We fit out mobile robots for university robotics laboratories, one site at a time. We need an indoor research robot with two separately aimed cameras and range sensing all round.

1. Ten robots a year, at no more than USD 12,000 each in parts and labour, tooling included.
2. Level, dry indoor floors, 10 to 35 °C. At least 0.4 m/s, and 12 mm clear under the body.
3. It sets off in any direction from standstill. Cameras and sensors turn to face the way it travels, for any number of turns. A turn on the spot shifts its centre by 10 mm at most. After 5 m straight, uncorrected, it still faces within 3° of its start.
4. It turns within a 500 mm circle, stays under 750 mm high with the cameras in any pose, and weighs 20 kg at most.
5. It carries the customer's two 12 V cameras: 42 mm square, 0.22 kg with lens, 1/4-20 UNC foot. Lenses are at least 550 mm up when level, and 120 mm apart. Each camera aims ±70° sideways and ±40° up and down at 120°/s, repeats within 0.5°, and holds its aim with the power off. Allow 0.3 kg more on each.
6. The top carries 2 kg of instruments.
7. Range sensing in at least ten even directions, glass doors included. Close sensing across the front 90°, ahead of anything else there.
8. It houses the customer's processor card: STEbus (IEEE 1000), 100 × 160 mm, 96-way DIN 41612 plug. We must reach the cards with hand tools.
9. 12 V supply; three hours at a mean 40 W. Batteries change without tools.
10. A stop button at the front and one on top. Either stops wheels and cameras without software.
11. Two 9-pin sockets, for serial link and joystick.

# The design

**What the numbers ask for**

I budget 18 kg for the robot. With 2 kg on top and 0.3 kg on each camera it is 20.6 kg, or 202 N. Speeding up at 1 m/s² takes 21 N, and rolling drag at 3% takes 6 N.

The robot is tall on a small base, so tipping limits it before motor power does. I estimate that it tips at about 1.7 m/s², still to be tested. The controller therefore keeps to 1 m/s².

**Keeping a heading without correction**

Two driven wheels and a caster would be cheapest. But their heading comes from the difference between two wheel paths. With the wheels 250 mm apart, 3° over 5 m allows a difference of 13 mm, or 0.26%. That is 0.1 mm on a 41 mm wheel radius, which rubber tyres don't hold. Three wheels with their own drive and steering motors would do it, but need six motors and six drivers. The cost aim speaks against that.

I choose synchronous drive. One motor rolls three wheels through a belt, and a second steers all three through another. The steering belt also turns the upper body 1:1, so the sensors face the travel while the chassis keeps its heading. The steering axes stand on a 130 mm radius.

**Wheels that steer without scrubbing**

Drive comes down the middle of each steering tube to a 15-tooth bevel pinion and a 45-tooth gear on the axle. When a leg steers round its standing shaft, the wheel turns by a third of the steering angle. So I set the wheel 41 × 15/45 = 13.7 mm beside the steering axis. It then rolls round that axis, and the chassis stays put.

The leg's tube runs in two 20 × 32 × 7 bearings, 35 mm apart between centres, and a needle thrust bearing carries the weight. If one wheel takes all the force of a 1.5 m/s² stop (31 N), nearly twice as hard as the brake's, the lower bearing sees 31 × 141.5 / 35 = 125 N from it, and the wheel's offset adds less than half as much. Both are small against its static rating of about 2,300 N. The tubes slide into their bearings by hand, so the stack opens without a press.

**Two motors for six motions**

- Rolling needs 27 N × 0.041 m = 1.1 N m. A 25 W gearmotor gives 0.068 × 10 × 3 × 0.75 = 1.5 N m at 700°/s of the wheel, which is 0.5 m/s. At the 3 N m peak the belt pulls 82 N, and seven teeth in mesh can carry 15 N each.
- Steering mostly swings the upper body. About 0.12 kg m² brought to 90°/s in 0.3 s takes 0.6 N m. The 12 W motor gives 0.03 × 200 × 0.55 = 3.3 N m. The 4.5 N m peak pulls 4.5 / 0.0194 = 232 N, but ten teeth of 23 N carry only 230 N. So the current limit must come down to 3.3 N m, or 170 N.

Back-side idlers keep those teeth in mesh. Each leg's steering pulley has a slit clamp hub, so the wheels can be set parallel before it is tightened.

**Plates, not castings**

At ten a year a casting pattern doesn't pay. The chassis is two 5 mm plates of 6061, laser-cut and then bored, with twelve 22 mm spacers between them. Bearing housings are turned and screwed on. Shafts are turned steel, ground where bearings run. The tyre's mould is the only one made for the robot.

At the sides and rear the wheels sweep to 175 mm, past the 155 mm deck edge, and would catch a foot. So a guard of folded 2 mm sheet hangs from the upper plate round each leg, to 15 mm above the floor. Its inside is 179 mm out, and its corners stay within 188 mm, behind the infrared heads' noses.

Two 12.8 V, 6 Ah lithium iron phosphate batteries lie on their sides in folded trays between the legs. Undo a strap and each slides out at the rim. At 1.6 kg together, they also keep the weight low.

**Twelve flat faces for the sonar**

Glass defeats optical ranging, so ranging is ultrasonic, in twelve directions 30° apart. A rolled shell would be one piece, but a 43 mm transducer flange on a 139 mm radius would stand off 21.5² / (2 × 139) = 1.7 mm at its edges. Flat facets of 1.5 mm sheet seat it fully. They slide into twelve slotted posts, each with its transducer and small board already fitted. One ranging module serves all twelve through relays, which saves eleven modules.

A sonar is blind while its own burst rings out. Eight infrared heads in a front belt cover close range. Their noses reach 221 mm from the centre, so they lead everything else at the front.

**Heads that stay put**

A stepper directly on the tilt axis is the simple choice. Camera, lens and extra load ask about 0.29 N m at 45°, and the motor holds 0.4 N m, but only while powered. The brief wants the aim held with power off.

So each axis has a single-start worm and a 30-tooth bronze wheel. The lead angle is atan(0.8/14) = 3.3°, below the friction angle of greased steel on bronze, so it locks itself. At 150°/s it gives 0.17 × 30 × 0.41 = 2.1 N m. Backlash is 0.06 mm on a 12 mm radius, or 0.29°, and every move ends from the same side. All four axes share one milled gear case, which makes one set-up family of forty cases a year.

The pan axes stand 136 mm apart with their motors outboard. A lens tilted 45° reaches 113 mm from its pan axis, so heads that never meet would need 226 mm. Their motors would then end 193 mm out, past the 155 mm deck edge. So the model has 136 mm and a table of clear poses in the controller; motors turned inboard allow more.

**Wires through a turning joint**

The body turns endlessly, so a 12-way slip ring under the hollow centre shaft passes 12 V, the serial link and the stop circuit. Pan and tilt have end stops, so their leads hang in loops.

The stop buttons, one at the front and one on the deck, are in series. On the chassis panel the lower one would be at the front only while the robot keeps its first heading. So it sits on the upper body's left front facet, 280 mm up, above the infrared belt. Either drops the motor relay and holds the stepper drivers in reset. A resistor then brakes the wheels. With 4.7 ohm it would do so at 1.5 m/s² (31 N), too near a tipping limit that is only an estimate. With 15 ohm, and about 1 ohm in the motor, 31 × 5.7 / 16 = 11 N is left. Drag adds 6 N, so the loaded robot slows at 17 / 20.6 = 0.8 m/s², the empty one at 0.9 m/s², and the stop takes about 0.2 m.

Three Eurocards stand on one backplane in a sheet cage. With six screws out the deck lifts, its leads are unplugged, and the cards pull up through the 260 mm opening of the top ring.

**Order of building**

1. Build the legs and push them up into the lower plate.
2. Fit the steering pulleys and belt, set the wheels parallel and clamp.
3. Close with the upper plate, screw the wheel guards to its rim, then fit the drive belt, centre shaft, slip ring, controller, panel and batteries.
4. Add the turning plate, enclosure floor, posts, boards, cage and facets; close with the top ring and add the belt.
5. Build the heads on the deck, fit it, and dress the leads through full travel.

**Check against the brief**

1. Cost: not costed; parts, labour and a share of the tyre's mould must be priced before release. Two base motors, one gear case design, shared ranging and laser-cut plates serve it.
2. Speed: met, 0.5 m/s. Clearance: met, 14.5 mm under the battery trays. Temperature: the heat in the enclosure, which has no fan, has to be worked out for 35 °C.
3. Any direction and endless turning: met. Shift per turn and heading after 5 m: to be tested; tyre squash and unequal tyres work against both.
4. Turning circle: met, 441 mm, or 2 × (115 + 113) = 456 mm with the heads moved apart. Height: met, 671 mm with a camera tilted up about 39°. Mass: 18 kg by estimate, about 17 kg of it in the drawn parts, to be weighed.
5. Lens height 628 mm and spacing 136 mm: met. Range ±80° and ±45° at 150°/s: met for each camera alone, but missed for some pairs of poses. They clear at any tilt only within 60° of ahead and 50° of each other. The heads must stand 230 mm apart with their pan motors inboard, which then end 115 − 80 = 35 mm from the middle. New places for the pedestals, the cable hood and the heads' leads have to be worked out for that. The 4 mm left between the lenses is to be checked with the customer's own. Power-off hold: met by the lead angle, 3.3°; an efficiency of 0.41 means a friction angle of atan(0.057 / 0.41) − 3.3 = 4.6°. Creep when shaken is to be tested. Repeatability: to be tested.
6. Top load: met for strength; 20 N bends the 3 mm deck about 0.1 mm. Fixing: four M4 threads in the deck, 80 × 40 mm apart. Room: missed, as cable loops cross the space behind the heads. Clips must hold the loops aside, and their places have to be worked out over the heads' full travel.
7. Sensing: met in twelve even directions. Hanging free, the left camera's lead would cross one transducer and leave eleven uneven ones, so a clip holds it to the corner post beside it. Echoes from glass at a slant are to be tested. The infrared heads span 106° but look in only four directions; thin objects between their beams are to be tested. Between modules the beams start 58 mm apart and part by 30°, so the number of heads that closes the gaps has to be worked out first.
8. Processor card: met, with guides for 100 mm cards and a 96-way DIN 41612 socket on the STEbus backplane. Access: partly missed. It takes only hand tools, but the leads under the deck have too little slack for unplugging. They must be longer, and where the slack lies with the deck closed has to be worked out.
9. Supply: 12 V met. Run time: met by calculation for new batteries, to be tested. Three hours need 120 Wh. Lead-acid batteries of this size hold a nominal 144 Wh, but often give only about three quarters at this rate, or 108 Wh. The lithium iron phosphate ones hold 2 × 12.8 × 6 = 154 Wh, of which about nine tenths, 138 Wh, is left at 10 °C. Below 120 / 138 = 87% of their first capacity they must be replaced. A charger made for them comes with each robot, and as they are in parallel, both are changed together, fully charged. At about 0.8 kg each they are 2.1 kg lighter than lead-acid ones, low down, which brings tipping from 1.9 to 1.9 × 20.6 / 22.7 = 1.7 m/s², still above the controller's 1 m/s². Battery change without tools: partly missed; strap and tabs need none, but the leads have too little slack to bring the tabs within reach. They need a battery's length more, and where that can lie clear of the wheels has to be worked out.
10. Stops: the circuit cuts wheels and cameras without software, to be proved on each robot. Their places: met, as both turn with the upper body. The front button is grey in the model and must be red.
11. Sockets: met, two DE-9 on the chassis panel.

Weak spots that stay open: there are no holding brakes on the wheels, the worm mesh can't be adjusted for wear, and the wheel guards don't feel what they touch. The worms' wear has to be worked out, and the buyer must be asked whether the wheels need brakes and the guards contact strips.

The model you see next doesn't yet have the heads 230 mm apart, the clips for the cable loops, the longer leads under the deck and at the batteries, the lower steering limit or the red front button. All of them must be in before I release it.

design.py (build123d, millimetres) builds the pieces and their assembly, and ends with product, the parts list, where each made piece names the folder of its shop programs. Its other words: bodies: what moves as one, the first standing still; joins: how the copies of a body hold; joints: a tree, each at 0 in the pose drawn; flexible: thin and springy; stops: copies that meet at the end of a range; couples: gears, screws, belts and cables; rolls: how it runs on the floor; cables: drawn only; order: each copy with the way it comes from, and how far; show: about six seconds of the product at work; along: threaded on before the wire is fixed; carries: the load of its use; yearly: how many are made in a year; spec: the ratings, loads, sizes and flows of such a product; drives: what moves each axis; tools: tool points with their payload. Part 1 of 4:

FILE: design.py
"""Three-wheel synchronous-drive research robot with a sonar ring, an infrared belt and two pan-tilt cameras."""
import math

from build123d import *


# ---------------------------------------------------------------- shop standards
PITCH = {3: 0.5, 4: 0.7, 5: 0.8}
CLEAR = {3: 3.4, 4: 4.5, 5: 5.5}
SINK = 2.24  # ISO 10642 head, in thread diameters
DRILL_POINT = 118
EDGE = 0.3  # lead-in chamfer
EDGE_BREAK = 0.4  # on both faces of plates too large to tumble
SLIP = 0.03  # goes on the bore of a slip fit, or comes off its shaft
PRESS = 0.01  # comes off a seat that grips (N7)
JOURNAL = 0.005  # goes on a shaft that a bearing grips (k5, ground)
SLIDE = 0.01  # comes off a shaft (g5), or goes on a seat, where a bearing's ring slides on by hand
SHEET_T = 1.5
WIRE_HOLE = 10  # takes a grommet
BOARD_T, BOARD_LIFT, BOARD_HOLE = 1.6, 6, 3.2
BIG_BEARING = (20, 32, 7)  # 6804
THRUST_BEARING = (20, 35, 4)  # AXK 2035 with two washers
SHAFT_BEARING = (6, 13, 5)  # F686
AXLE_BEARING = (8, 16, 5)  # F688, and 688 on the worms
PULLEY_BEARING = (12, 21, 5)  # F6801
IDLER_BEARING = (6, 19, 6)  # 626
BEARING_FLANGE, END_FLOAT = 1.1, 0.2  # one bearing of a flanged pair floats
TIGHT_SEAT, FREE_SEAT, FREE_JOURNAL = AXLE_BEARING[1] - PRESS, AXLE_BEARING[1] + SLIDE, AXLE_BEARING[0] - SLIDE


def polar(radius, angle):
    """A point in plan; angles run from the front (-y) toward +x."""
    return radius * math.sin(math.radians(angle)), -radius * math.cos(math.radians(angle))


def circle_of(radius, angles, centre=(0, 0)):
    return [(centre[0] + x, centre[1] + y) for x, y in (polar(radius, a) for a in angles)]


def grid_of(dx, dy, centre=(0, 0)):
    return [(centre[0] + i * dx / 2, centre[1] + j * dy / 2) for i, j in ((-1, -1), (1, -1), (1, 1), (-1, 1))]


def turned(point, angle):
    a = math.radians(angle)
    return point[0] * math.cos(a) - point[1] * math.sin(a), point[0] * math.sin(a) + point[1] * math.cos(a)


def stepped(*steps, inside=False, edge=EDGE):
    """The (radius, z) outline of steps (diameter, z at its end) from z = 0, with a chamfer on each outer corner."""
    points, z, way = [], 0, -1 if inside else 1
    for k, (d, end) in enumerate(steps):
        rises = [way * (d - steps[i][0]) / 2 if 0 <= i < len(steps) else d for i in (k - 1, k + 1)]
        a, b = (max(0, min(edge, rise / 2)) for rise in rises)
        points += [(d / 2 - way * a, z), (d / 2, z + a)] if a else [(d / 2, z)]
        points += [(d / 2, end - b), (d / 2 - way * b, end)] if b else [(d / 2, end)]
        z = end
    return points


# ---------------------------------------------------------------- the pose
CHASSIS_TURN = 10  # of the chassis against the heading, which is -y
PANS = (30, 50)
TILTS = (10, 7)
PAN_RANGE, TILT_RANGE, OVERTRAVEL = 82, 47, 2  # to the stop pins; the controller keeps the overtravel short of them

# ---------------------------------------------------------------- chassis
BASE_D, PLATE_T = 305, 5
LOWER_Z, UPPER_Z, TURNING_Z = 108, 135, 168  # undersides of the three round plates
FLOOR_Z, FLOOR_T, FLOOR_R, FLOOR_W, FLOOR_BACK = 18, 3, 150, 170, -44
FLOOR_TONGUE = (70, 44)  # reaches back under the controller's posts
LEG_R, LEG_ANGLES = 130, (-60, 60, 180)
WHEEL_SWEEP = 47
LEGS = circle_of(LEG_R, LEG_ANGLES)
SPINDLES = [*LEGS, (0, 0)]
SPACER_D, SPACER_L = 8, UPPER_Z - LOWER_Z - PLATE_T
SPACERS = circle_of(146.5, range(15, 360, 30))
GUARD_SPACERS, BARE_SPACERS = circle_of(146.5, (-75, -45, 45, 75, 165, 195)), circle_of(146.5, (-15, 15, 105, 135, 225, 255))
GUARD_T, GUARD_IN, GUARD_Z, GUARD_TAB, GUARD_BACK = 2, WHEEL_SWEEP + 2, 15, 135, 145  # the sides end just off the plates' rims, which back them up
HOUSING_D, HOUSING_H, HOUSING_SEAT, HOUSING_LIP_D, HOUSING_BOLT_R = 44, 8, 5, 28, 19
HOUSING_ANGLES, SLIP_RING_ANGLES = (60, 180, 300), (0, 120, 240)
HOUSING_SCREWS = [p for centre, a in zip(SPINDLES, (*LEG_ANGLES, 0)) for p in circle_of(HOUSING_BOLT_R, [a + b for b in HOUSING_ANGLES], centre)]
HOUSING_OUTSIDE = stepped((HOUSING_D, HOUSING_H))
HOUSING_INSIDE = stepped((BIG_BEARING[1] - PRESS, HOUSING_SEAT), (HOUSING_LIP_D, HOUSING_H), inside=True)
SPACER_OUTSIDE = stepped((SPACER_D, SPACER_L))

DRIVE_MOTOR, STEER_MOTOR = (-58, -108), (58, -105)
GEARHEAD_D = 37
MOTOR_PILOT, DRIVE_SHAFT, DRIVE_SHAFT_L, STEER_SHAFT, STEER_SHAFT_L = 16, 6, 20, 8, 25
MOTOR_SCREWS = circle_of(14, range(45, 360, 90))
DRIVE_MOTOR_SIZES, STEER_MOTOR_SIZES = (30, 55, 14), (24, 40, 14)  # lengths of gearhead, motor and encoder
MOUNT_D, MOUNT_BORE, MOUNT_RISE, MOUNT_H = 56, GEARHEAD_D + 1, 5, 8  # brings the drive motor's bearings up to its belt
MOUNT_SCREWS, DRIVE_FACE = circle_of(23.5, (0, 120, 240)), UPPER_Z + PLATE_T + MOUNT_RISE
MOUNT_OUTSIDE, MOUNT_INSIDE = stepped((MOUNT_D, MOUNT_H)), stepped((MOUNT_BORE, MOUNT_RISE), (MOTOR_PILOT + SLIP, MOUNT_H), inside=True)
FLAT = 0.5  # depth of the flats under set screws
HOME_SWITCH, HOME_D, HOME_L, HOME_TOP = (-45, -35), 8, 30, 162

PANEL_POST, PANEL_POST_L, PANEL_POST_X = 8, LOWER_Z - FLOOR_Z - FLOOR_T, 34
PANEL_POST_Y, PANEL_SCREW_PITCH = -130, 52
BOARD_POST_X, BOARD_POST_Y = 25, -30  # leaves 45 mm for plugs and fingers behind the motors; with the panel off, a driver reaches between the front posts
PANEL_POSTS = [(side * x, y) for x, y in ((PANEL_POST_X, PANEL_POST_Y), (BOARD_POST_X, BOARD_POST_Y)) for side in (-1, 1)]
POST_THREAD = 10
PANEL_W, PANEL_H, PANEL_T, PANEL_Z = 80, PANEL_POST_L - 1, 2, LOWER_Z - PANEL_POST_L / 2
PANEL_SCREWS = grid_of(2 * PANEL_POST_X, PANEL_SCREW_PITCH)
PORTS, PORT_SCREW_PITCH, PORT_WINDOW = [(-22, 14), (-22, -21)], 25, (10, 19)  # DE-9 sockets
CHARGE_SOCKET, ROUND_PART_D = (6, -18), 16
MAIN_SWITCH, LAMP = (13, 34), (-22, 35.5)
CONTROLLER_SIZE, CONTROLLER_SCREWS = (120, 78), grid_of(2 * BOARD_POST_X, PANEL_SCREW_PITCH)

BATTERY_L, BATTERY_W, BATTERY_H, BATTERY_R, BATTERY_ANGLES = 101, 70, 90, 96.5, (-120, 120)
PAD_T, PAD_SIZE = 2, (60, 80)  # foam, 3 mm free
TRAY_W, TRAY_L, TRAY_FLANGE, TRAY_SPLIT, TRAY_LIP_W, TRAY_LIP_H = BATTERY_W + 4, 80, 14, 0.5, 29, 20  # a tray is two brackets
TRAY_H, TRAY_END = BATTERY_H + PAD_T + SHEET_T, BATTERY_L / 2 + SHEET_T
STRAP_W, STRAP_T, STRAP_Z = 16, 1.2, 3.5  # with it undone, the battery slides out at the rim
TRAY_HOLES = grid_of(TRAY_W + 17, 60)
TRAY_SCREWS = [turned((x, y - BATTERY_R), a) for a in BATTERY_ANGLES for x, y in TRAY_HOLES]

# ---------------------------------------------------------------- legs
WHEEL_R, WHEEL_W, RIM_D, TYRE_CROWN = 41, 12, 72, 3
WHEEL_DISH_D, WHEEL_DISH = 64, 3
BEVEL_MODULE, PINION_TEETH, GEAR_TEETH, BEVEL_FACE = 1, 15, 45, 6
PINION_BACK, GEAR_BACK, PINION_SCREW, GEAR_SCREW = 29, 17, 26.5, 13.5  # from the cones' apex
WHEEL_OFFSET = WHEEL_R * PINION_TEETH / GEAR_TEETH  # the wheel rolls round its steering axis without scrub
WHEEL_OUT = -WHEEL_OFFSET - WHEEL_W / 2
AXLE_HEAD = GEAR_BACK + WHEEL_DISH + AXLE_BEARING[2]
CARRIER_X0, CARRIER_X1, CARRIER_W, CHEEK_T = WHEEL_OUT + WHEEL_W + BEARING_FLANGE, AXLE_HEAD - BEARING_FLANGE - END_FLOAT, 36, 6
CARRIER_TOP, BRIDGE_T, CARRIER_BORE, CARRIER_BORE_DEPTH = 90, 20, 19, 36
CARRIER_SCREWS = circle_of(14, (15, 90, 165))
TUBE_SPIGOT, TUBE_FLANGE_D, TUBE_FLANGE_T = 4, 36, 6
TUBE_Z, TUBE_TOP = CARRIER_TOP - TUBE_SPIGOT, UPPER_Z + PLATE_T + HOUSING_H
TUBE_OUTSIDE = stepped((CARRIER_BORE - SLIP, TUBE_SPIGOT), (TUBE_FLANGE_D, TUBE_SPIGOT + TUBE_FLANGE_T), (BIG_BEARING[0] - SLIDE, TUBE_TOP - TUBE_Z))
TUBE_INSIDE = stepped((SHAFT_BEARING[1] - PRESS, TUBE_TOP - TUBE_Z), inside=True)
INNER_SHAFT_Z, INNER_SHAFT_L, FLAT_L, PINION_FLAT_L = 58, 107, 6, 4
PULLEY_Z = TUBE_TOP + BEARING_FLANGE
E_CLIP_GROOVE_D, E_CLIP_GROOVE_W, E_CLIP_D, E_CLIP_T = 5, 0.75, 11, 0.7  # DIN 6799 5: the pinion's shoulder
E_CLIP_GROOVE_Z = WHEEL_R + PINION_BACK + E_CLIP_T - E_CLIP_GROOVE_W - INNER_SHAFT_Z
SLEEVE_L = TUBE_Z - BEARING_FLANGE - WHEEL_R - PINION_BACK - E_CLIP_T
SLEEVE_OUTSIDE, SLEEVE_INSIDE = stepped((8.2, SLEEVE_L), edge=0.2), stepped((6.1, SLEEVE_L), inside=True, edge=0.1)
WHEEL_SPACER_OUTSIDE, WHEEL_SPACER_INSIDE = stepped((10.6, WHEEL_DISH), edge=0.2), stepped((8.1, WHEEL_DISH), inside=True, edge=0.1)
# The end screw draws wheel, spacers, gear and both inner rings against the axle's head. The flange on the wheel's side takes the gear's thrust.
GEAR_NOSE = 6.7  # the gear's front face, from the apex
GEAR_SPACER_X = CARRIER_X0 - BEARING_FLANGE + AXLE_BEARING[2]
GEAR_SPACER_OUTSIDE, GEAR_SPACER_INSIDE = stepped((10.6, GEAR_NOSE - GEAR_SPACER_X), edge=0.2), stepped((8.1, GEAR_NOSE - GEAR_SPACER_X), inside=True, edge=0.1)
AXLE_END, AXLE_THREAD = WHEEL_OUT + 0.5, 9
AXLE_L = AXLE_HEAD - AXLE_END
AXLE_OUTSIDE = stepped((AXLE_BEARING[0] + JOURNAL, AXLE_L), (10.6, AXLE_L + 1.5))
KEY, KEY_L, KEY_SEAT, KEY_AT = 2, 6, 1.2, 4.2  # DIN 6885 A 2 x 2 x 6
KEYWAY_TOP = AXLE_BEARING[0] / 2 + 1
WHEEL_OUTSIDE = stepped((RIM_D, WHEEL_W), edge=0.5)
WHEEL_INSIDE = stepped((AXLE_BEARING[0] + SLIP, WHEEL_W - WHEEL_DISH), (WHEEL_DISH_D, WHEEL_W), inside=True)

# ---------------------------------------------------------------- belt drives, XL pitch
BELT_PITCH, PITCH_LINE, BELT_BACK = 5.08, 0.254, 1
GROOVE_DEPTH, GROOVE_R, GROOVE_FLANK, PULLEY_FACE = 1.65, 1, 25, 10
STEER_TEETH, SMALL_TEETH = 24, 20
STEER_TIP, SMALL_TIP = (round(n * BELT_PITCH / math.pi - 2 * PITCH_LINE, 2) for n in (STEER_TEETH, SMALL_TEETH))
STEER_PULLEY_Z, STEER_HUB_D, STEER_HUB_TOP, STEER_BOSS_D, STEER_BOSS = LOWER_Z + BIG_BEARING[2] - HOUSING_SEAT, 43, 13.5, 23.5, 4
STEER_PULLEY_L, STEER_BORE = STEER_HUB_TOP + PULLEY_FACE + 4, BIG_BEARING[0] + SLIP
STEER_PILOT_D = BIG_BEARING[1] - 1.4  # keeps the pulley in the plate's bore until its shaft is in, and runs clear of the housing screws' heads
STEER_PULLEY_OUTSIDE = stepped((STEER_BOSS_D, 1), (STEER_PILOT_D, STEER_BOSS), (STEER_HUB_D, STEER_HUB_TOP), (STEER_TIP, STEER_HUB_TOP + PULLEY_FACE), (STEER_BOSS_D, STEER_PULLEY_L))
STEER_PULLEY_INSIDE = stepped((STEER_BORE, STEER_PULLEY_L), inside=True)
SLIT, CLAMP_X, CLAMP_Z, CLAMP_SEAT, CLAMP_NOTCH, CLAMP_THREAD = 1.2, 15.5, 8.7, 5, 6, 14
SMALL_HUB_D, SMALL_HUB_TOP, SMALL_SCREW_Z = 36, 7, 3.8
SMALL_PULLEY_OUTSIDE = stepped((8.6, 0.5), (SMALL_HUB_D, SMALL_HUB_TOP), (SMALL_TIP, SMALL_HUB_TOP + PULLEY_FACE), edge=0.2)
SMALL_PULLEY_INSIDE = stepped((DRIVE_SHAFT + SLIP, SMALL_HUB_TOP + PULLEY_FACE), inside=True, edge=0.2)
MOTOR_HUB_D, MOTOR_HUB_L, MOTOR_HUB_TOP = 22, 8, STEER_HUB_TOP - STEER_BOSS
MOTOR_BOSS = 6  # runs in a bearing in the upper plate, which takes most of the belt's pull
MOTOR_PULLEY_L = MOTOR_HUB_TOP + PULLEY_FACE + MOTOR_BOSS
MOTOR_PULLEY_OUTSIDE = stepped((MOTOR_HUB_D, MOTOR_HUB_L), (STEER_HUB_D, MOTOR_HUB_TOP), (STEER_TIP, MOTOR_HUB_TOP + PULLEY_FACE), (PULLEY_BEARING[0] - SLIDE, MOTOR_PULLEY_L))
MOTOR_PULLEY_INSIDE = stepped((STEER_SHAFT + SLIP, MOTOR_PULLEY_L), inside=True)
INNER_SHAFT_FLATS = (WHEEL_R + PINION_SCREW - INNER_SHAFT_Z, PULLEY_Z + SMALL_SCREW_Z - INNER_SHAFT_Z)
STEER_BELT_W, DRIVE_BELT_W = 9.5, 6.4
STEER_BELT_Z, DRIVE_BELT_Z = STEER_PULLEY_Z + STEER_HUB_TOP + 0.2, PULLEY_Z + SMALL_HUB_TOP + 0.2
IDLER_D, IDLER_SEAT = 30, 8  # the least that a steel-corded belt bends backward round
IDLER_OUTSIDE = stepped((IDLER_D, PULLEY_FACE), (IDLER_D + 4, PULLEY_FACE + 1), edge=0.2)
IDLER_INSIDE = stepped((IDLER_BEARING[1] - PRESS, IDLER_SEAT), (14, PULLEY_FACE + 1), inside=True, edge=0.2)
STEER_STUD_H, DRIVE_STUD_H, STUD_THREAD = 12.4, 14.8, 8
STEER_TENSIONER, DRIVE_TENSIONER, TENSION_SLOT = (34, -72), (-26, -86), 10.5  # they keep 10 and 7 teeth in mesh at the motors
WRAP_IDLERS, DRIVE_IDLER = [(14, -36), (-33, 26)], (-75, -33)  # they keep 10 teeth in mesh at the centre pulley, and 7 at each leg's small pulley
CENTRE_SHAFT_Z, CENTRE_BORE, CENTRE_FLANGE_D, CENTRE_FLANGE_T, CENTRE_PILOT = 102, 14, 54, 7, 20  # the bore passes the slip ring's plugs
CENTRE_SHOULDER = TUBE_TOP + THRUST_BEARING[2] - CENTRE_SHAFT_Z
CENTRE_FACE = TURNING_Z - CENTRE_SHAFT_Z
CENTRE_OUTSIDE = stepped((BIG_BEARING[0] - SLIDE, CENTRE_SHOULDER), (TUBE_FLANGE_D, CENTRE_FACE - CENTRE_FLANGE_T), (CENTRE_FLANGE_D, CENTRE_FACE), (CENTRE_PILOT - SLIP, CENTRE_FACE + 4), edge=0.8)
CENTRE_INSIDE = stepped((CENTRE_BORE, CENTRE_FACE + 4), inside=True, edge=0.5)
CENTRE_SCREWS = circle_of(22, range(45, 360, 90))
BELT_WINDOWS, BELT_WINDOW_D = circle_of(92, BATTERY_ANGLES), 70

# ---------------------------------------------------------------- enclosure
SIDES, APOTHEM = 12, 139
FACET_ANGLES, POST_ANGLES = range(15, 360, 360 // SIDES), range(0, 360, 360 // SIDES)
ENCLOSURE_Z, RING_Z, RING_T = TURNING_Z + 2 * PLATE_T, 441, 6
DECK_D, DECK_T, RING_BORE = 310, 3, 260
DECK_Z = RING_Z + RING_T + DECK_T
ENCLOSURE_BOLTS, HEADING_DOWEL = circle_of(125, range(30, 360, 60)), polar(125, 180)
DOWEL_PRESS, DOWEL_SLIP = 3.98, 4.1
HOME_FLAG, WASHER_T = turned(HOME_SWITCH, CHASSIS_TURN), 0.8  # a screw's head trips the home switch
TURNING_WINDOWS, TURNING_WINDOW_D = circle_of(96, range(0, 360, 60)), 46
FLOOR_WINDOWS, FLOOR_WINDOW_SIZE, FLOOR_CENTRE_HOLE = [(0, -100), (0, 98)], (90, 36), 60
ENCLOSURE_H, POST_SEAT, POST_SEAT_CORNER = RING_Z - ENCLOSURE_Z, 1, 2.5  # each post stands in a pocket that clocks it
POST_R, POST_W, POST_DEPTH, POST_FRONT, POST_L = 138, 8, 10, 6.5, ENCLOSURE_H + POST_SEAT
POST_SLOT, POST_SLOT_Y, POST_WEB = 2.4, -4.3, 3
POSTS = circle_of(POST_R, POST_ANGLES)
FACET_W, FACET_H, FACET_LEAD_IN = 70, ENCLOSURE_H - 0.8, 1
SONAR_Y, SONAR_HOLE, SONAR_SCREWS = 365 - ENCLOSURE_Z, 39, grid_of(24, 54)
FRONT_STOP = (0, 280 - ENCLOSURE_Z)  # on the left front facet, above the belt
EARTH_STUD, LEAD_HOLE, LEAD_HOLE_D, GATE_GRIP = (-23, ENCLOSURE_H - 9), (-15, 17), 16, 0.4
GATE_HOLES = [((1.2, -4), 2), ((3.8, -1.6), 2), ((1.2, 4), 2), ((3.8, 1.6), 2), ((-2.8, 0), 4)]  # in its grommet: four belt leads and a camera's
SONAR_FLANGE_D, SONAR_FLANGE_T = 43, 1.3
HOLDER_SIZE, HOLDER_T, HOLDER_SCREWS = (48, 64), 10, [(0, -27), (0, 27)]  # keeps the board's 400 V pins 2.5 mm off the transducer
HOLDER_NIP = 0.25  # the holder bears on the flange before it meets the facet
HOLDER_SEAT_D, HOLDER_RECESS = SONAR_FLANGE_D + 0.3, SONAR_FLANGE_T - HOLDER_NIP
SONAR_TERMINAL, TERMINAL_NOTCH = (0, -19), 5  # the terminal lies in a notch and keeps the transducer from turning
SONAR_BOARD_SIZE, SONAR_BOARD_HOLE = (30, 62), 5
DECK_SCREWS = circle_of(147, range(45, 360, 60))
RIM_SCREW_ANGLES, RIM_THREAD = (0, 240), 7  # one marks the front, one holds the clip of the left camera's lead
POST_CLIP_Z, POST_CLIP_LOOP = 325, (0, 0, 4)  # keeps that lead on the corner post, clear of the transducers

CARD_SIZE, CARD_X = (100, 160), (-40.64, 0, 40.64)  # Eurocards on every second 20.32 mm slot
BACKPLANE_SIZE, BACKPLANE_SCREWS = (124, 100), grid_of(44, 88, (3, 0))
BACKPLANE_TOP = ENCLOSURE_Z + BOARD_LIFT + BOARD_T
CARD_Z, PLUG_T, PLUG_L = BACKPLANE_TOP + 12.4, 11, 94  # DIN 41612 type C, 96 ways
SOCKET_NOSE = (8.5, 85)
PULL_HOLE = ((0, 64), 20)  # a finger hooks the card out
CAGE_Y, CAGE_W, CAGE_H, CAGE_FOOT, CAGE_WINDOW = 55.5, 132, 196, 18, (96, 70)
CAGE_FOOT_HOLES = [(x, -12) for x in (-50, 50)]
GUIDE_L, GUIDE_H, GUIDE_T, GUIDE_GROOVE, GUIDE_DEPTH = 104, 12, 8, 2, 2.8
GUIDE_ZS, GUIDE_SCREW_X = (52, 162), (-20, 20)
TIE_ROD_D, TIE_ROD_X, TIE_ROD_Z, ROD_THREAD = 8, (-59, 59), 188, 8
CAGE_SCREWS = [turned((x, y - CAGE_Y), a) for a in (0, 180) for x, y in CAGE_FOOT_HOLES]
POWER_BOARD, POWER_BOARD_SIZE, POWER_BOARD_HOLES = (-94, 0), (50, 90), grid_of(42, 82)
RANGER, RANGER_SIZE, RANGER_HOLES = (92, 0), (45, 56), grid_of(37, 48)
FLOOR_BOARD_SCREWS = [*BACKPLANE_SCREWS, *((c[0] + x, c[1] + y) for c, holes in ((POWER_BOARD, POWER_BOARD_HOLES), (RANGER, RANGER_HOLES)) for x, y in holes)]

# ---------------------------------------------------------------- sensor belt
MODULE_ANGLES, BELT_APOTHEM, BELT_TOP = (-45, -15, 15, 45), 203, 216
MODULE_W, MODULE_H, MODULE_DEPTH, MODULE_BACK_W = 104, 51, 25, 91
MODULE_T = 2  # the belt is the first thing to meet a wall
EYES, EYE_D, EYE_L, EYE_THREAD = [(-28, 0), (28, 0)], 26, 14, 18
EYE_HOLE = EYE_THREAD + 0.3
TRIM_HOLES, TRIM_HOLE_D = [(-34, 16), (34, 16)], 3
MODULE_SCREW_X, MODULE_SCREW_IN = (-36, 36), 15
BELT_CARRIER_T, BELT_CARRIER_IN, BELT_CARRIER_OUT = 3, APOTHEM + 1.5, BELT_APOTHEM - 4.5
BELT_CARRIER_Z = BELT_TOP - MODULE_T - BELT_CARRIER_T
BELT_STANDOFFS, BELT_STANDOFF_L = circle_of(147, MODULE_ANGLES), BELT_CARRIER_Z - ENCLOSURE_Z
MODULE_SCREWS = [turned((x, MODULE_SCREW_IN - BELT_APOTHEM), a) for a in MODULE_ANGLES for x in MODULE_SCREW_X]
BELT_WIRE_HOLES = [(-88, -140), (-27, -164), (11, -171), (10, -157), (66, -142), (144, -97)]

# ---------------------------------------------------------------- deck
BOX_AT, BOX_W, BOX_DEPTH, BOX_H, BOX_RELIEF = (0, -90), 140, 70, 55, 1  # the corners have bend reliefs
BOX_NOTCHES, BOX_NOTCH = (-42, 42), (20, 14)
ENTRY_HOLES, ENTRY_Z = [(-6.5, 4), (-1.8, 3), (2.4, 3), (6.6, 3)], 8  # in the rubber that fills each notch
PILLAR_X = (-62, 62)
DRIVER_SIZE, DRIVER_HOLES, DECK_CABLE_HOLE = (110, 50), grid_of(102, 42), (0, -64)
DRIVER_AT = (0, -95)
HOOD_AT, HOOD_SIZE = (121, -22), (32, 26, 10)
HOOD_TUNNEL, HOOD_SCREWS = (15, 7), [(-11.5, 0), (11.5, 0)]
DECK_STOP = (0, 114)  # a second stop button, behind the heads
INSTRUMENT_SCREWS = grid_of(80, 40, (0, 80))
DECK_CLIP, DECK_CLIP_TURN, CLIP_LOOP = (66, 76), 55, (7, 0, 3)  # holds the right camera's lead

# ---------------------------------------------------------------- pan-tilt heads; all four axes share one worm drive
HEAD_X, PAN_Z, TILT_Z = (-68, 68), 491, 558
PAN_DRIVE_TURNS = (180, 0)  # each pan motor points outboard
WORM_MODULE, WORM_TEETH, WORM_PITCH_D, WORM_FACE = 0.8, 30, 14, 8
WORM_LEAD, WORM_CENTRES = math.pi * WORM_MODULE, (WORM_PITCH_D + WORM_MODULE * WORM_TEETH) / 2
WORM_HELIX = math.degrees(math.atan(WORM_MODULE / WORM_PITCH_D))
# The worm runs in two bearings of its own, between a shoulder and a screwed plug. The motor's shaft slides in its D bore and carries only torque.
WORM_BACKLASH, WORM_THREAD_L, WORM_COLLAR = 0.03, 13, 2  # the backlash comes off both the thread and the teeth
WORM_L = WORM_THREAD_L + 2 * (WORM_COLLAR + AXLE_BEARING[2])
WORM_MIDDLE, WORM_TIP_D = WORM_L / 2, WORM_PITCH_D + 2 * WORM_MODULE
WORM_SOCKET_L, WORM_RELIEF_D, WORM_WHEEL_HUB_D, STEPPER_SHAFT = 14, 5.5, 21, 5
WORM_OUTSIDE = stepped((FREE_JOURNAL, AXLE_BEARING[2]), (10.6, AXLE_BEARING[2] + WORM_COLLAR), (WORM_TIP_D, WORM_MIDDLE + WORM_THREAD_L / 2), (10.6, WORM_L - AXLE_BEARING[2]), (FREE_JOURNAL, WORM_L))
CASE_FRONT, CASE_BACK, CASE_LOW, CASE_HIGH, CASE_HALF, COVER_T = -20, 20, -40, 20, 23, 4
WORM_PLUG_D, WORM_PLUG_PITCH, WORM_PLUG_THREAD, WORM_PLUG_SLOT, WORM_PLUG_L = 18, 1, 3.5, (12, 2, 1.5), -CASE_FRONT - WORM_MIDDLE  # M18 x 1
WORM_PLUG_OUTSIDE = stepped((AXLE_BEARING[1] - 0.2, WORM_PLUG_L - WORM_PLUG_THREAD), (WORM_PLUG_D, WORM_PLUG_L), edge=0.4)
WORM_PLUG_RECESS, WORM_PLUG_TAP = 1, WORM_PLUG_THREAD + 1.5 * WORM_PLUG_PITCH
CASE_RIM, CASE_FLOOR, CASE_CORNER = CASE_HALF - COVER_T, -9, 2
POCKET_D, COVER_SPIGOT = 28, 1.5
COVER_SCREWS, PEDESTAL_SCREWS = [(-12.5, 15.5), (15, 15.5), (0, -35)], [(-7, 14), (-7, -28)]
CASE_THREAD, PEDESTAL_THREAD, WORM_PASSAGE, PAN_SOCKET_L, PAN_SOCKET_SCREW, SOCKET_SCREW_SINK = 8, 10, 13, 11, -35, 8  # the socket is blind, so the worm's chamber stays shut
STOP_R, STOP_PIN, STOP_SLOT, STOP_DEPTH, STOP_REACH = 13, 4, 4.4, 2.5, 2  # a pin runs in one of two arcs in each cover
PAN_PIN_L, TILT_PIN_L, PAN_PINS = 12, 10, (-STOP_R, STOP_R)
HALL_AT, HALL_D, HALL_L, HALL_TIP, HALL_THREAD = (6, 10), 4, 16, 10.2, 10  # M4 x 0.5
# One magnet in each wheel's hub comes 1.5 mm before the Hall switch at the axis's negative end, so homing always searches that way.
MAGNET_D, MAGNET_T, MAGNET_HOLE, MAGNET_DEPTH = 3, 2, 3.1, 2.2
MAGNET_ANGLE, TILT_CLOCK = 30 + PAN_RANGE - OVERTRAVEL, TILT_RANGE - PAN_RANGE
STEPPER, STEPPER_L, STEPPER_PILOT, STEPPER_HOLES = 42, 47, 22, grid_of(31, 31)  # NEMA 17
PILOT_BORE = STEPPER_PILOT + 0.1
WHEEL_Z = CASE_FLOOR + BEARING_FLANGE + END_FLOAT
WORM_WHEEL_L = CASE_RIM - COVER_SPIGOT - BEARING_FLANGE - WHEEL_Z
WORM_WHEEL_MIDDLE, WORM_WHEEL_SCREW = -WHEEL_Z, HALL_AT[1] - WHEEL_Z
WORM_WHEEL_OUTSIDE = stepped((10.6, WORM_WHEEL_MIDDLE - WORM_FACE / 2), (WORM_MODULE * (WORM_TEETH + 2), WORM_WHEEL_MIDDLE + WORM_FACE / 2), (WORM_WHEEL_HUB_D, WORM_WHEEL_L - 1), (10.6, WORM_WHEEL_L), edge=0.2)
WORM_WHEEL_INSIDE = stepped((AXLE_BEARING[0] + SLIP, WORM_WHEEL_L), inside=True, edge=0.2)
PAN_SHAFT_Z, PAN_SEAT = -14, TILT_Z + CASE_LOW - PAN_Z
COLLAR_Z = WHEEL_Z + WORM_WHEEL_L + AXLE_BEARING[2]  # the cover's bearing lies between the wheel and the shaft's collar
PAN_SHAFT_OUTSIDE = stepped((FREE_JOURNAL, COLLAR_Z - PAN_SHAFT_Z), (10.6, PAN_SEAT - PAN_SHAFT_Z), (AXLE_BEARING[0] - SLIP, PAN_SEAT + 10 - PAN_SHAFT_Z))
PAN_SHAFT_FLATS = (HALL_AT[1] - PAN_SHAFT_Z, PAN_SEAT + PAN_SOCKET_SCREW - CASE_LOW - PAN_SHAFT_Z)
PEDESTAL_W, PEDESTAL_L, PEDESTAL_H = 20, 56, PAN_Z - CASE_HALF - DECK_Z
PEDESTAL_AT = (-7, -7)
DECK_PEDESTAL_SCREWS = [(x + turned(p, a)[0], turned(p, a)[1]) for x, a in zip(HEAD_X, PAN_DRIVE_TURNS) for p in PEDESTAL_SCREWS]
YOKE_W, YOKE_DEPTH, YOKE_T, YOKE_RISE = 62, 22, 6, 32
TILT_SHAFT_FLATS, TILT_FLAT_L = (YOKE_T / 2, YOKE_W / 2 + HALL_AT[1], YOKE_W - YOKE_T / 2), 4
YOKE_SCREWS = grid_of(YOKE_W - YOKE_T, 12)
YOKE_BOSS_D, YOKE_BOSS_H = 20, 6
TRIPOD_HOLE, TRIPOD_BORE, TRIPOD_SEAT = 6.6, 10.5, 7  # the 1/4-20 UNC camera screw stands 4.5 proud, ISO 1222
CAMERA, CAMERA_FRONT, CAMERA_BACK, CAMERA_PAD = 42, -20, 22, 5
MOUNT_RING_L, LENS_L, C_MOUNT, C_THREAD = 5, 47, 25.4, 3.8  # 1-32 UN; the ring makes the CS mount's 12.526 flange distance the C mount's 17.526

# ---------------------------------------------------------------- where the keyed plugs sit on the boards
CONTROLLER_PLUGS = {"left battery": (-52, 28), "right battery": (52, 28), "slip ring": (-54, 14), "link": (-54, 1), "home": (54, 12), "drive motor": (-54, -21), "steering motor": (54, -21),
                    "switch": (14, 32), "charge": (3, 32), "lamp": (-16, 33), "serial": (-12, -33), "joystick": (8, -33)}
POWER_PLUGS = {"slip ring": (8, 6), "link": (10, -8), "stop": (19, 16), "front stop": (-8, -30), "backplane": (8, -27), "serial": (10, 32), "heads": (-8, 33), "frame": (-19, -8)}
BACKPLANE_PLUG = (-54, -27)
INTERFACE_PLUGS, EYE_PLUGS = {"base": (39, -8), "heads": (29, 62)}, [(11 * k - 38.5, -35) for k in range(8)]
SONAR_PLUGS, VIDEO_PLUGS = {"ranging": (39, -18), "burst": (0, 17.5)}, (20, 36)
CHANNEL_X, CHANNEL_YS = 39, range(70, 14, -11)
SONAR_CHANNELS = [(x, y) for x, ys in ((-CHANNEL_X, CHANNEL_YS[:3]), (CHANNEL_X, CHANNEL_YS), (-CHANNEL_X, CHANNEL_YS[3:])) for y in ys]
TRANSDUCER_PLUGS = {"lead": (0, 16), "transducer": (0, -16)}
DRIVER_PLUGS = {"left pan": (-34.5, -19), "left tilt": (-11.5, -19), "right tilt": (11.5, -19), "right pan": (34.5, -19), "power": (-32, 18), "link": (20, 19)}

LOW, HIGH = (Align.CENTER, Align.CENTER, Align.MIN), (Align.CENTER, Align.CENTER, Align.MAX)


# ================================================================ features
def half_section(outside, inside=None):
    """The sketch that is revolved about z."""
    inside = inside or [(0, outside[0][1]), (0, outside[-1][1])]
    with BuildSketch(Plane.XZ) as section:
        Polygon(*outside, *reversed(inside), align=None)
    return section.sketch


def folded(plane, *corners, t=SHEET_T):
    """The section of a bent sheet through the corners of its middle line; the inside radius is one thickness."""
    with BuildSketch(plane) as section:
        with BuildLine():
            line = FilletPolyline(*corners, radius=1.5 * t)
            offset(line, t / 2, side=Side.BOTH, kind=Kind.ARC)
        make_face()
        for end, before in ((corners[0], corners[1]), (corners[-1], corners[-2])):
            way = (Vector(end) - Vector(before)).normalized()
            with Locations(Vector(end) + way * t):
                Rectangle(2 * t, 2 * t, mode=Mode.SUBTRACT)
    return section.sketch


def on(z, points, down=False):
    """Places on a level face that looks up, or down."""
    return [Pos(x, y, z) * Rot(180 * down, 0, 0) for x, y in points]


def facing(point, normal):
    return Plane(point, z_dir=normal).location


def holes(places, d, depth):
    with Locations(*places):
        Cylinder(d / 2, depth, align=HIGH, mode=Mode.SUBTRACT)


def seats(places, d, depth):
    """Reamed or bored, with a lead-in chamfer."""
    holes(places, d, depth)
    with Locations(*places):
        Cone(d / 2, d / 2 + EDGE, EDGE, align=HIGH, mode=Mode.SUBTRACT)


def sunk_holes(places, thread, depth):
    holes(places, CLEAR[thread], depth)
    with Locations(*places):
        Cone(thread / 2, SINK * thread / 2, (SINK - 1) * thread / 2, align=HIGH, mode=Mode.SUBTRACT)


def blind_threads(places, thread, depth):
    """Tapped to depth, and drilled three pitches deeper."""
    holes(places, thread, depth)
    holes(places, thread - PITCH[thread], depth + 3 * PITCH[thread])


def flats(diameter, heights, length):
    """Flats for set screws, on the +x side of a shaft."""
    with Locations(*[(diameter / 2, 0, z) for z in heights]):
        Box(2 * FLAT, diameter, length, mode=Mode.SUBTRACT)


def break_edges(part):
    """Chamfers the outline and the windows of a plate, on both faces."""
    chamfer(part.faces().filter_by(Axis.Z).edges(), EDGE_BREAK)


def ring(outside, inside=None):
    with BuildPart() as part:
        revolve(half_section(outside, inside), Axis.Z)
    return part.part


def board(size, screws, more=()):
    """A bare circuit board, its underside on z = 0."""
    with BuildPart() as part:
        with BuildSketch():
            RectangleRounded(*size, 2)
        extrude(amount=BOARD_T)
        if screws:
            holes(on(BOARD_T, screws), BOARD_HOLE, BOARD_T)
        for point, d in more:
            holes(on(BOARD_T, [point]), d, BOARD_T)
    return part.part


def rod_outside(length):
    return stepped((TIE_ROD_D, length))


def tapped_rod(length):
    with BuildPart() as part:
        revolve(half_section(rod_outside(length)), Axis.Z)
        blind_threads(on(length, [(0, 0)]) + on(0, [(0, 0)], down=True), 3, ROD_THREAD)
    return part.part


def about(centre, points):
    return [(centre[0] + x, centre[1] + y) for x, y in points]


# ================================================================ chassis
def make_lower_plate():
    with BuildPart() as part:
        with BuildSketch():
            Circle(BASE_D / 2)
            with Locations(DRIVE_MOTOR):
                Circle(GEARHEAD_D / 2 + 1, mode=Mode.SUBTRACT)
        extrude(amount=PLATE_T)
        break_edges(part)
        with BuildSketch():
            with Locations(STEER_TENSIONER):
                SlotOverall(TENSION_SLOT, CLEAR[4])
        extrude(amount=PLATE_T, mode=Mode.SUBTRACT)
        holes(on(PLATE_T, [HOME_SWITCH]), WIRE_HOLE, PLATE_T)
        seats(on(0, SPINDLES, down=True), BIG_BEARING[1], PLATE_T)
        seats(on(0, [STEER_MOTOR], down=True), MOTOR_PILOT + SLIP, PLATE_T)
        holes(on(PLATE_T, TRAY_SCREWS), 4, PLATE_T)
        sunk_holes(on(PLATE_T, HOUSING_SCREWS + about(STEER_MOTOR, MOTOR_SCREWS)), 3, PLATE_T)
        sunk_holes(on(PLATE_T, PANEL_POSTS) + on(0, SPACERS + WRAP_IDLERS, down=True), 4, PLATE_T)
    return part.part


def make_upper_plate():
    with BuildPart() as part:
        with BuildSketch():
            Circle(BASE_D / 2)
            with Locations(*BELT_WINDOWS):
                Circle(BELT_WINDOW_D / 2, mode=Mode.SUBTRACT)
            with Locations(DRIVE_MOTOR):
                Circle(MOUNT_BORE / 2, mode=Mode.SUBTRACT)
        extrude(amount=PLATE_T)
        break_edges(part)
        with BuildSketch():
            with Locations(DRIVE_TENSIONER):
                SlotOverall(TENSION_SLOT, CLEAR[4], rotation=90)
        extrude(amount=PLATE_T, mode=Mode.SUBTRACT)
        seats(on(PLATE_T, SPINDLES), BIG_BEARING[1], PLATE_T)
        seats(on(0, [STEER_MOTOR], down=True), PULLEY_BEARING[1] - PRESS, PLATE_T)
        holes(on(PLATE_T, SPACERS), CLEAR[4], PLATE_T)
        holes(on(PLATE_T, [HOME_SWITCH]), HOME_D, PLATE_T)  # M8 x 1
        sunk_holes(on(0, HOUSING_SCREWS + about(DRIVE_MOTOR, MOUNT_SCREWS), down=True), 3, PLATE_T)
        sunk_holes(on(0, [DRIVE_IDLER], down=True), 4, PLATE_T)
    return part.part


def make_motor_mount():
    with BuildPart() as part:
        revolve(half_section(MOUNT_OUTSIDE, MOUNT_INSIDE), Axis.Z)
        holes(on(MOUNT_H, MOUNT_SCREWS), 3, MOUNT_H)
        sunk_holes(on(MOUNT_H, MOTOR_SCREWS), 3, MOUNT_H - MOUNT_RISE)
    return part.part


def make_floor_plate():
    with BuildPart() as part:
        with BuildSketch() as outline:
            Circle(FLOOR_R)
            with Locations((0, FLOOR_BACK)):
                Rectangle(FLOOR_W, FLOOR_R, align=(Align.CENTER, Align.MAX), mode=Mode.INTERSECT)
                Rectangle(*FLOOR_TONGUE)
            with Locations(*LEGS[:2]):
                Circle(WHEEL_SWEEP, mode=Mode.SUBTRACT)
            fillet(outline.vertices(), 4)
        extrude(amount=FLOOR_T)
        holes(on(FLOOR_T, PANEL_POSTS), CLEAR[4], FLOOR_T)
    return part.part


def make_plate_spacer():
    with BuildPart() as part:
        revolve(half_section(SPACER_OUTSIDE), Axis.Z)
        holes(on(SPACER_L, [(0, 0)]), 4, SPACER_L)
    return part.part


def make_bearing_housing():
    with BuildPart() as part:
        revolve(half_section(HOUSING_OUTSIDE, HOUSING_INSIDE), Axis.Z)
        holes(on(HOUSING_H, circle_of(HOUSING_BOLT_R, HOUSING_ANGLES + SLIP_RING_ANGLES)), 3, HOUSING_H)
    return part.part


PANEL_POST_CROSS = [(PANEL_POST_L + way * PANEL_SCREW_PITCH) / 2 for way in (-1, 1)]


def make_panel_post():
    with BuildPart() as part:
        Box(PANEL_POST, PANEL_POST, PANEL_POST_L, align=LOW)
        blind_threads(on(PANEL_POST_L, [(0, 0)]) + on(0, [(0, 0)], down=True), 4, POST_THREAD)
        holes([facing((0, PANEL_POST / 2, z), (0, 1, 0)) for z in PANEL_POST_CROSS], 3, PANEL_POST)
    return part.part


PORT_SCREWS = [(x, y + way * PORT_SCREW_PITCH / 2) for x, y in PORTS for way in (-1, 1)]


def make_panel():
    with BuildPart() as part:
        with BuildSketch():
            RectangleRounded(PANEL_W, PANEL_H, 2)
            with Locations(*PORTS):
                RectangleRounded(*PORT_WINDOW, 2, mode=Mode.SUBTRACT)
        extrude(amount=PANEL_T)
        holes(on(PANEL_T, PANEL_SCREWS + PORT_SCREWS), CLEAR[3], PANEL_T)
        holes(on(PANEL_T, [CHARGE_SOCKET]), ROUND_PART_D + 0.3, PANEL_T)
        holes(on(PANEL_T, [MAIN_SWITCH]), 6.3, PANEL_T)
        holes(on(PANEL_T, [LAMP]), 5.2, PANEL_T)
    return part.part


def make_battery_bracket():
    """With its mirror image it hangs under the lower plate and makes a tray, with a lip at the inner end of its floor."""
    t, wall, top = SHEET_T / 2, (TRAY_W - SHEET_T) / 2, TRAY_H - SHEET_T / 2
    tip, end = TRAY_W / 2 + TRAY_FLANGE, TRAY_END - SHEET_T / 2
    with BuildPart() as part:
        extrude(folded(Plane.XZ, (TRAY_SPLIT, t), (wall, t), (wall, top), (tip, top)), TRAY_L / 2, both=True)
        extrude(folded(Plane.YZ.offset(TRAY_SPLIT), (0, t), (end, t), (end, TRAY_LIP_H)), TRAY_LIP_W, dir=(1, 0, 0))
        holes(on(TRAY_H, [(x, y) for x, y in TRAY_HOLES if x > 0]), CLEAR[4], SHEET_T)
    return part.part


def make_mirrored_bracket():
    with BuildPart() as part:
        mirror(make_battery_bracket(), Plane.YZ)
    return part.part


def make_wheel_guard():
    """Keeps feet out of a wheel's sweep. Its tab lies on the upper plate, whose top is z = 0, and -y is outward."""
    t, x, y = GUARD_T / 2, GUARD_IN + GUARD_T / 2, LEG_R + GUARD_IN + GUARD_T / 2
    low, setback = GUARD_Z - UPPER_Z - PLATE_T, 2 * GUARD_T + BOX_RELIEF
    with BuildPart() as part:
        extrude(folded(Plane.YZ, (-GUARD_TAB, t), (-y, t), (-y, low), t=GUARD_T), GUARD_IN + GUARD_T - setback, both=True)
        extrude(folded(Plane.XY.offset(low), (-x, -GUARD_BACK), (-x, -y), (x, -y), (x, -GUARD_BACK), t=GUARD_T), GUARD_T - setback - low, dir=(0, 0, 1))
        holes(on(GUARD_T, [(0, -LEG_R)]), HOUSING_D + 3, GUARD_T)
        holes(on(GUARD_T, circle_of(146.5, (-15, 15))), CLEAR[4], GUARD_T)
    return part.part


def make_controller_board():
    return board(CONTROLLER_SIZE, CONTROLLER_SCREWS)


# ================================================================ legs
def carrier_outline():
    with BuildSketch(Plane.YZ.offset(CARRIER_X0)) as outline:
        Circle(CARRIER_W / 2)
        Rectangle(CARRIER_W, CARRIER_TOP - WHEEL_R, align=(Align.CENTER, Align.MIN))
    return outline.sketch.face()


def make_wheel_carrier():
    """A fork about the steering axis; its origin is where that axis crosses the axle's."""
    rise, width = CARRIER_TOP - WHEEL_R, CARRIER_X1 - CARRIER_X0
    with BuildPart() as part:
        extrude(carrier_outline(), width, dir=(1, 0, 0))
        seats([facing((CARRIER_X0, 0, 0), (-1, 0, 0)), facing((CARRIER_X1, 0, 0), (1, 0, 0))], FREE_SEAT, CHEEK_T)
        with Locations((CARRIER_X0 + width / 2, 0, rise - BRIDGE_T)):
            Box(width - 2 * CHEEK_T, CARRIER_W, rise, align=HIGH, mode=Mode.SUBTRACT)
        seats(on(rise, [(0, 0)]), CARRIER_BORE, CARRIER_BORE_DEPTH)
        holes(on(rise, CARRIER_SCREWS), CLEAR[3], BRIDGE_T)
    return part.part


def make_steering_tube():
    with BuildPart() as part:
        revolve(half_section(TUBE_OUTSIDE, TUBE_INSIDE), Axis.Z)
        holes(on(TUBE_SPIGOT, CARRIER_SCREWS, down=True), 3, TUBE_FLANGE_T)
    return part.part


INNER_SHAFT_OUTSIDE = stepped((SHAFT_BEARING[0] - SLIDE, INNER_SHAFT_L))


def make_inner_shaft():
    with BuildPart() as part:
        revolve(half_section(INNER_SHAFT_OUTSIDE), Axis.Z)
        with BuildSketch(Plane.XZ):
            with Locations((E_CLIP_GROOVE_D / 2, E_CLIP_GROOVE_Z)):
                Rectangle(SHAFT_BEARING[0], E_CLIP_GROOVE_W, align=Align.MIN)
        revolve(axis=Axis.Z, mode=Mode.SUBTRACT)
        flats(SHAFT_BEARING[0], INNER_SHAFT_FLATS, PINION_FLAT_L)
    return part.part


def make_pinion_sleeve():
    return ring(SLEEVE_OUTSIDE, SLEEVE_INSIDE)


AXLE_FLAT = GEAR_SCREW - AXLE_END


def make_axle():
    with BuildPart() as part:
        revolve(half_section(AXLE_OUTSIDE), Axis.Z)
        flats(AXLE_BEARING[0], [AXLE_FLAT], FLAT_L)
        with BuildSketch(Plane.YZ.offset(AXLE_BEARING[0] / 2 - KEY_SEAT)):
            with Locations((0, KEY_AT)):
                SlotOverall(KEY_L, KEY, rotation=90)
        extrude(amount=KEY, mode=Mode.SUBTRACT)
        blind_threads(on(0, [(0, 0)], down=True), 3, AXLE_THREAD)
    return part.part


def make_wheel():
    with BuildPart() as part:
        revolve(half_section(WHEEL_OUTSIDE, WHEEL_INSIDE), Axis.Z)
        Box(KEYWAY_TOP, KEY + SLIP, WHEEL_W, align=(Align.MIN, Align.CENTER, Align.MIN), mode=Mode.SUBTRACT)
    return part.part


def make_wheel_spacer():
    return ring(WHEEL_SPACER_OUTSIDE, WHEEL_SPACER_INSIDE)


def make_gear_spacer():
    return ring(GEAR_SPACER_OUTSIDE, GEAR_SPACER_INSIDE)


def make_tyre():
    with BuildPart() as part:
        Cylinder(WHEEL_R, WHEEL_W)
        fillet(part.edges().filter_by(GeomType.CIRCLE), TYRE_CROWN)
        Hole(RIM_D / 2)
    return part.part


# ================================================================ belt drives
def groove_corners(tip_d):
    """One XL groove on the +x side: the middle of its round root, and how far its flanks run out."""
    return tip_d / 2 - GROOVE_DEPTH + GROOVE_R, 2 * GROOVE_DEPTH


def grooves(tip_d, teeth, z):
    root, run = groove_corners(tip_d)
    sin, cos = math.sin(math.radians(GROOVE_FLANK)), math.cos(math.radians(GROOVE_FLANK))
    x, y = root - GROOVE_R * sin, GROOVE_R * cos
    with BuildSketch() as groove:
        with BuildLine():
            ThreePointArc((x, y), (root - GROOVE_R, 0), (x, -y))
            Polyline((x, -y), (x + run * cos, -y - run * sin), (x + run * cos, y + run * sin), (x, y))
        make_face()
    return [Pos(0, 0, z) * Rot(0, 0, 360 * k / teeth) * groove.face() for k in range(teeth)]


def make_steering_pulley():
    """Its slit hub clamps on the tube, so that each wheel can be set parallel to the others."""
    with BuildPart() as part:
        revolve(half_section(STEER_PULLEY_OUTSIDE, STEER_PULLEY_INSIDE), Axis.Z)
        extrude(grooves(STEER_TIP, STEER_TEETH, STEER_HUB_TOP), PULLEY_FACE, dir=(0, 0, 1), mode=Mode.SUBTRACT)
        Box(STEER_HUB_D, SLIT, STEER_PULLEY_L, align=(Align.MIN, Align.CENTER, Align.MIN), mode=Mode.SUBTRACT)
        with BuildSketch(Plane.XZ.offset(-CLAMP_SEAT)):  # the flat seat of the clamp screw's head, open to the hub's rim
            SlotCenterPoint((STEER_HUB_D / 2, CLAMP_Z), (CLAMP_X, CLAMP_Z), CLAMP_NOTCH)
        extrude(amount=-STEER_HUB_D / 2, mode=Mode.SUBTRACT)
        seat = facing((CLAMP_X, CLAMP_SEAT, CLAMP_Z), (0, 1, 0))
        holes([seat], CLEAR[3], CLAMP_SEAT)
        blind_threads([seat], 3, CLAMP_THREAD)
    return part.part


def make_small_pulley():
    with BuildPart() as part:
        revolve(half_section(SMALL_PULLEY_OUTSIDE, SMALL_PULLEY_INSIDE), Axis.Z)
        extrude(grooves(SMALL_TIP, SMALL_TEETH, SMALL_HUB_TOP), PULLEY_FACE, dir=(0, 0, 1), mode=Mode.SUBTRACT)
        holes([facing((SMALL_HUB_D / 2, 0, SMALL_SCREW_Z), (1, 0, 0))], 3, SMALL_HUB_D / 2)
    return part.part


def make_steering_motor_pulley():
    with BuildPart() as part:
        revolve(half_section(MOTOR_PULLEY_OUTSIDE, MOTOR_PULLEY_INSIDE), Axis.Z)
        extrude(grooves(STEER_TIP, STEER_TEETH, MOTOR_HUB_TOP), PULLEY_FACE, dir=(0, 0, 1), mode=Mode.SUBTRACT)
        holes([facing((MOTOR_HUB_D / 2, 0, MOTOR_HUB_L / 2), (1, 0, 0))], 4, MOTOR_HUB_D / 2)
    return part.part

def make_idler():
    return ring(IDLER_OUTSIDE, IDLER_INSIDE)


def stud_outside(height):
    return stepped((14, height - 3), (9, height), (IDLER_BEARING[0] + JOURNAL, height + IDLER_BEARING[2]))


def idler_stud(height):
    with BuildPart() as part:
        revolve(half_section(stud_outside(height)), Axis.Z)
        blind_threads(on(0, [(0, 0)], down=True), 4, STUD_THREAD)
    return part.part


def make_steering_idler_stud():
    return idler_stud(STEER_STUD_H)


def make_drive_idler_stud():
    return idler_stud(DRIVE_STUD_H)


def make_centre_shaft():
    with BuildPart() as part:
        revolve(half_section(CENTRE_OUTSIDE, CENTRE_INSIDE), Axis.Z)
        holes(on(CENTRE_FACE, CENTRE_SCREWS), 4, CENTRE_FLANGE_T)
    return part.part


# Each run goes round anticlockwise: (centre, radius), the radius negative where the belt's back lies on an idler.
STEER_RUN = [(LEGS[0], STEER_TIP / 2), (STEER_TENSIONER, -IDLER_D / 2), (STEER_MOTOR, STEER_TIP / 2), (LEGS[1], STEER_TIP / 2),
             (WRAP_IDLERS[0], -IDLER_D / 2), ((0, 0), STEER_TIP / 2), (WRAP_IDLERS[1], -IDLER_D / 2), (LEGS[2], STEER_TIP / 2)]
DRIVE_RUN = [(LEGS[0], SMALL_TIP / 2), (DRIVE_MOTOR, SMALL_TIP / 2), (DRIVE_TENSIONER, -IDLER_D / 2), (LEGS[1], SMALL_TIP / 2), (LEGS[2], SMALL_TIP / 2), (DRIVE_IDLER, -IDLER_D / 2)]


def belt_line(run, height):
    """The closed line that lies height above the belt's toothed side."""
    wheels = [(Vector(c), r + height if r > 0 else r - BELT_BACK + height) for c, r in run]
    spans = []
    for (a, ra), (b, rb) in zip(wheels, wheels[1:] + wheels[:1]):
        out = (b - a).normalized().rotate(Axis.Z, -math.degrees(math.acos((ra - rb) / (b - a).length)))
        spans.append((a + out * ra, b + out * rb))
    with BuildLine() as line:
        for (start, end), (onward, _) in zip(spans, spans[1:] + spans[:1]):
            Line(start, end)
            TangentArc(end, onward, tangent=end - start)
    return line.wire()


def make_belt(run, width):
    with BuildPart() as part:
        extrude(Face(belt_line(run, BELT_BACK), [belt_line(run, 0)]), width, dir=(0, 0, 1))
    return part.part


# ================================================================ enclosure
def make_turning_plate():
    with BuildPart() as part:
        with BuildSketch():
            Circle(BASE_D / 2)
            with Locations(*TURNING_WINDOWS):
                Circle(TURNING_WINDOW_D / 2, mode=Mode.SUBTRACT)
        extrude(amount=PLATE_T)
        break_edges(part)
        seats(on(0, [(0, 0)], down=True), CENTRE_PILOT, PLATE_T)
        holes(on(PLATE_T, ENCLOSURE_BOLTS), 5, PLATE_T)
        holes(on(PLATE_T, [HEADING_DOWEL]), DOWEL_PRESS, PLATE_T)
        holes(on(PLATE_T, [HOME_FLAG]), 4, PLATE_T)
        sunk_holes(on(PLATE_T, CENTRE_SCREWS), 4, PLATE_T)
    return part.part


def post_seat():
    with BuildSketch() as seat:
        with Locations((0, POST_DEPTH / 2 - POST_FRONT - POST_R)):
            RectangleRounded(POST_W + 0.1, POST_DEPTH + 2 * POST_SEAT_CORNER, POST_SEAT_CORNER)
    return seat.face()


def make_enclosure_floor():
    with BuildPart() as part:
        with BuildSketch():
            Circle(BASE_D / 2)
            Circle(FLOOR_CENTRE_HOLE / 2, mode=Mode.SUBTRACT)
            with Locations(*FLOOR_WINDOWS):
                SlotOverall(*FLOOR_WINDOW_SIZE, mode=Mode.SUBTRACT)
        extrude(amount=PLATE_T)
        break_edges(part)
        extrude([Rot(0, 0, a) * Pos(0, 0, PLATE_T) * post_seat() for a in POST_ANGLES], POST_SEAT, dir=(0, 0, -1), mode=Mode.SUBTRACT)
        holes(on(PLATE_T, ENCLOSURE_BOLTS), CLEAR[5], PLATE_T)
        holes(on(PLATE_T, [HEADING_DOWEL]), DOWEL_SLIP, PLATE_T)
        holes(on(PLATE_T, CAGE_SCREWS), 4, PLATE_T)
        holes(on(PLATE_T, FLOOR_BOARD_SCREWS), 3, PLATE_T)
        sunk_holes(on(0, POSTS, down=True), 4, PLATE_T)
        sunk_holes(on(0, BELT_STANDOFFS, down=True), 3, PLATE_T)
    return part.part


def make_post():
    """A corner post with a slot on each side for the facets; -y is outward."""
    with BuildPart() as part:
        with BuildSketch():
            with Locations((0, POST_DEPTH / 2 - POST_FRONT)):
                Rectangle(POST_W, POST_DEPTH)
            with Locations(*[(way * (POST_W + POST_WEB) / 2, POST_SLOT_Y) for way in (-1, 1)]):
                Rectangle(POST_W, POST_SLOT, mode=Mode.SUBTRACT)
        extrude(amount=POST_L)
        blind_threads(on(POST_L, [(0, 0)]) + on(0, [(0, 0)], down=True), 4, POST_THREAD)
    return part.part
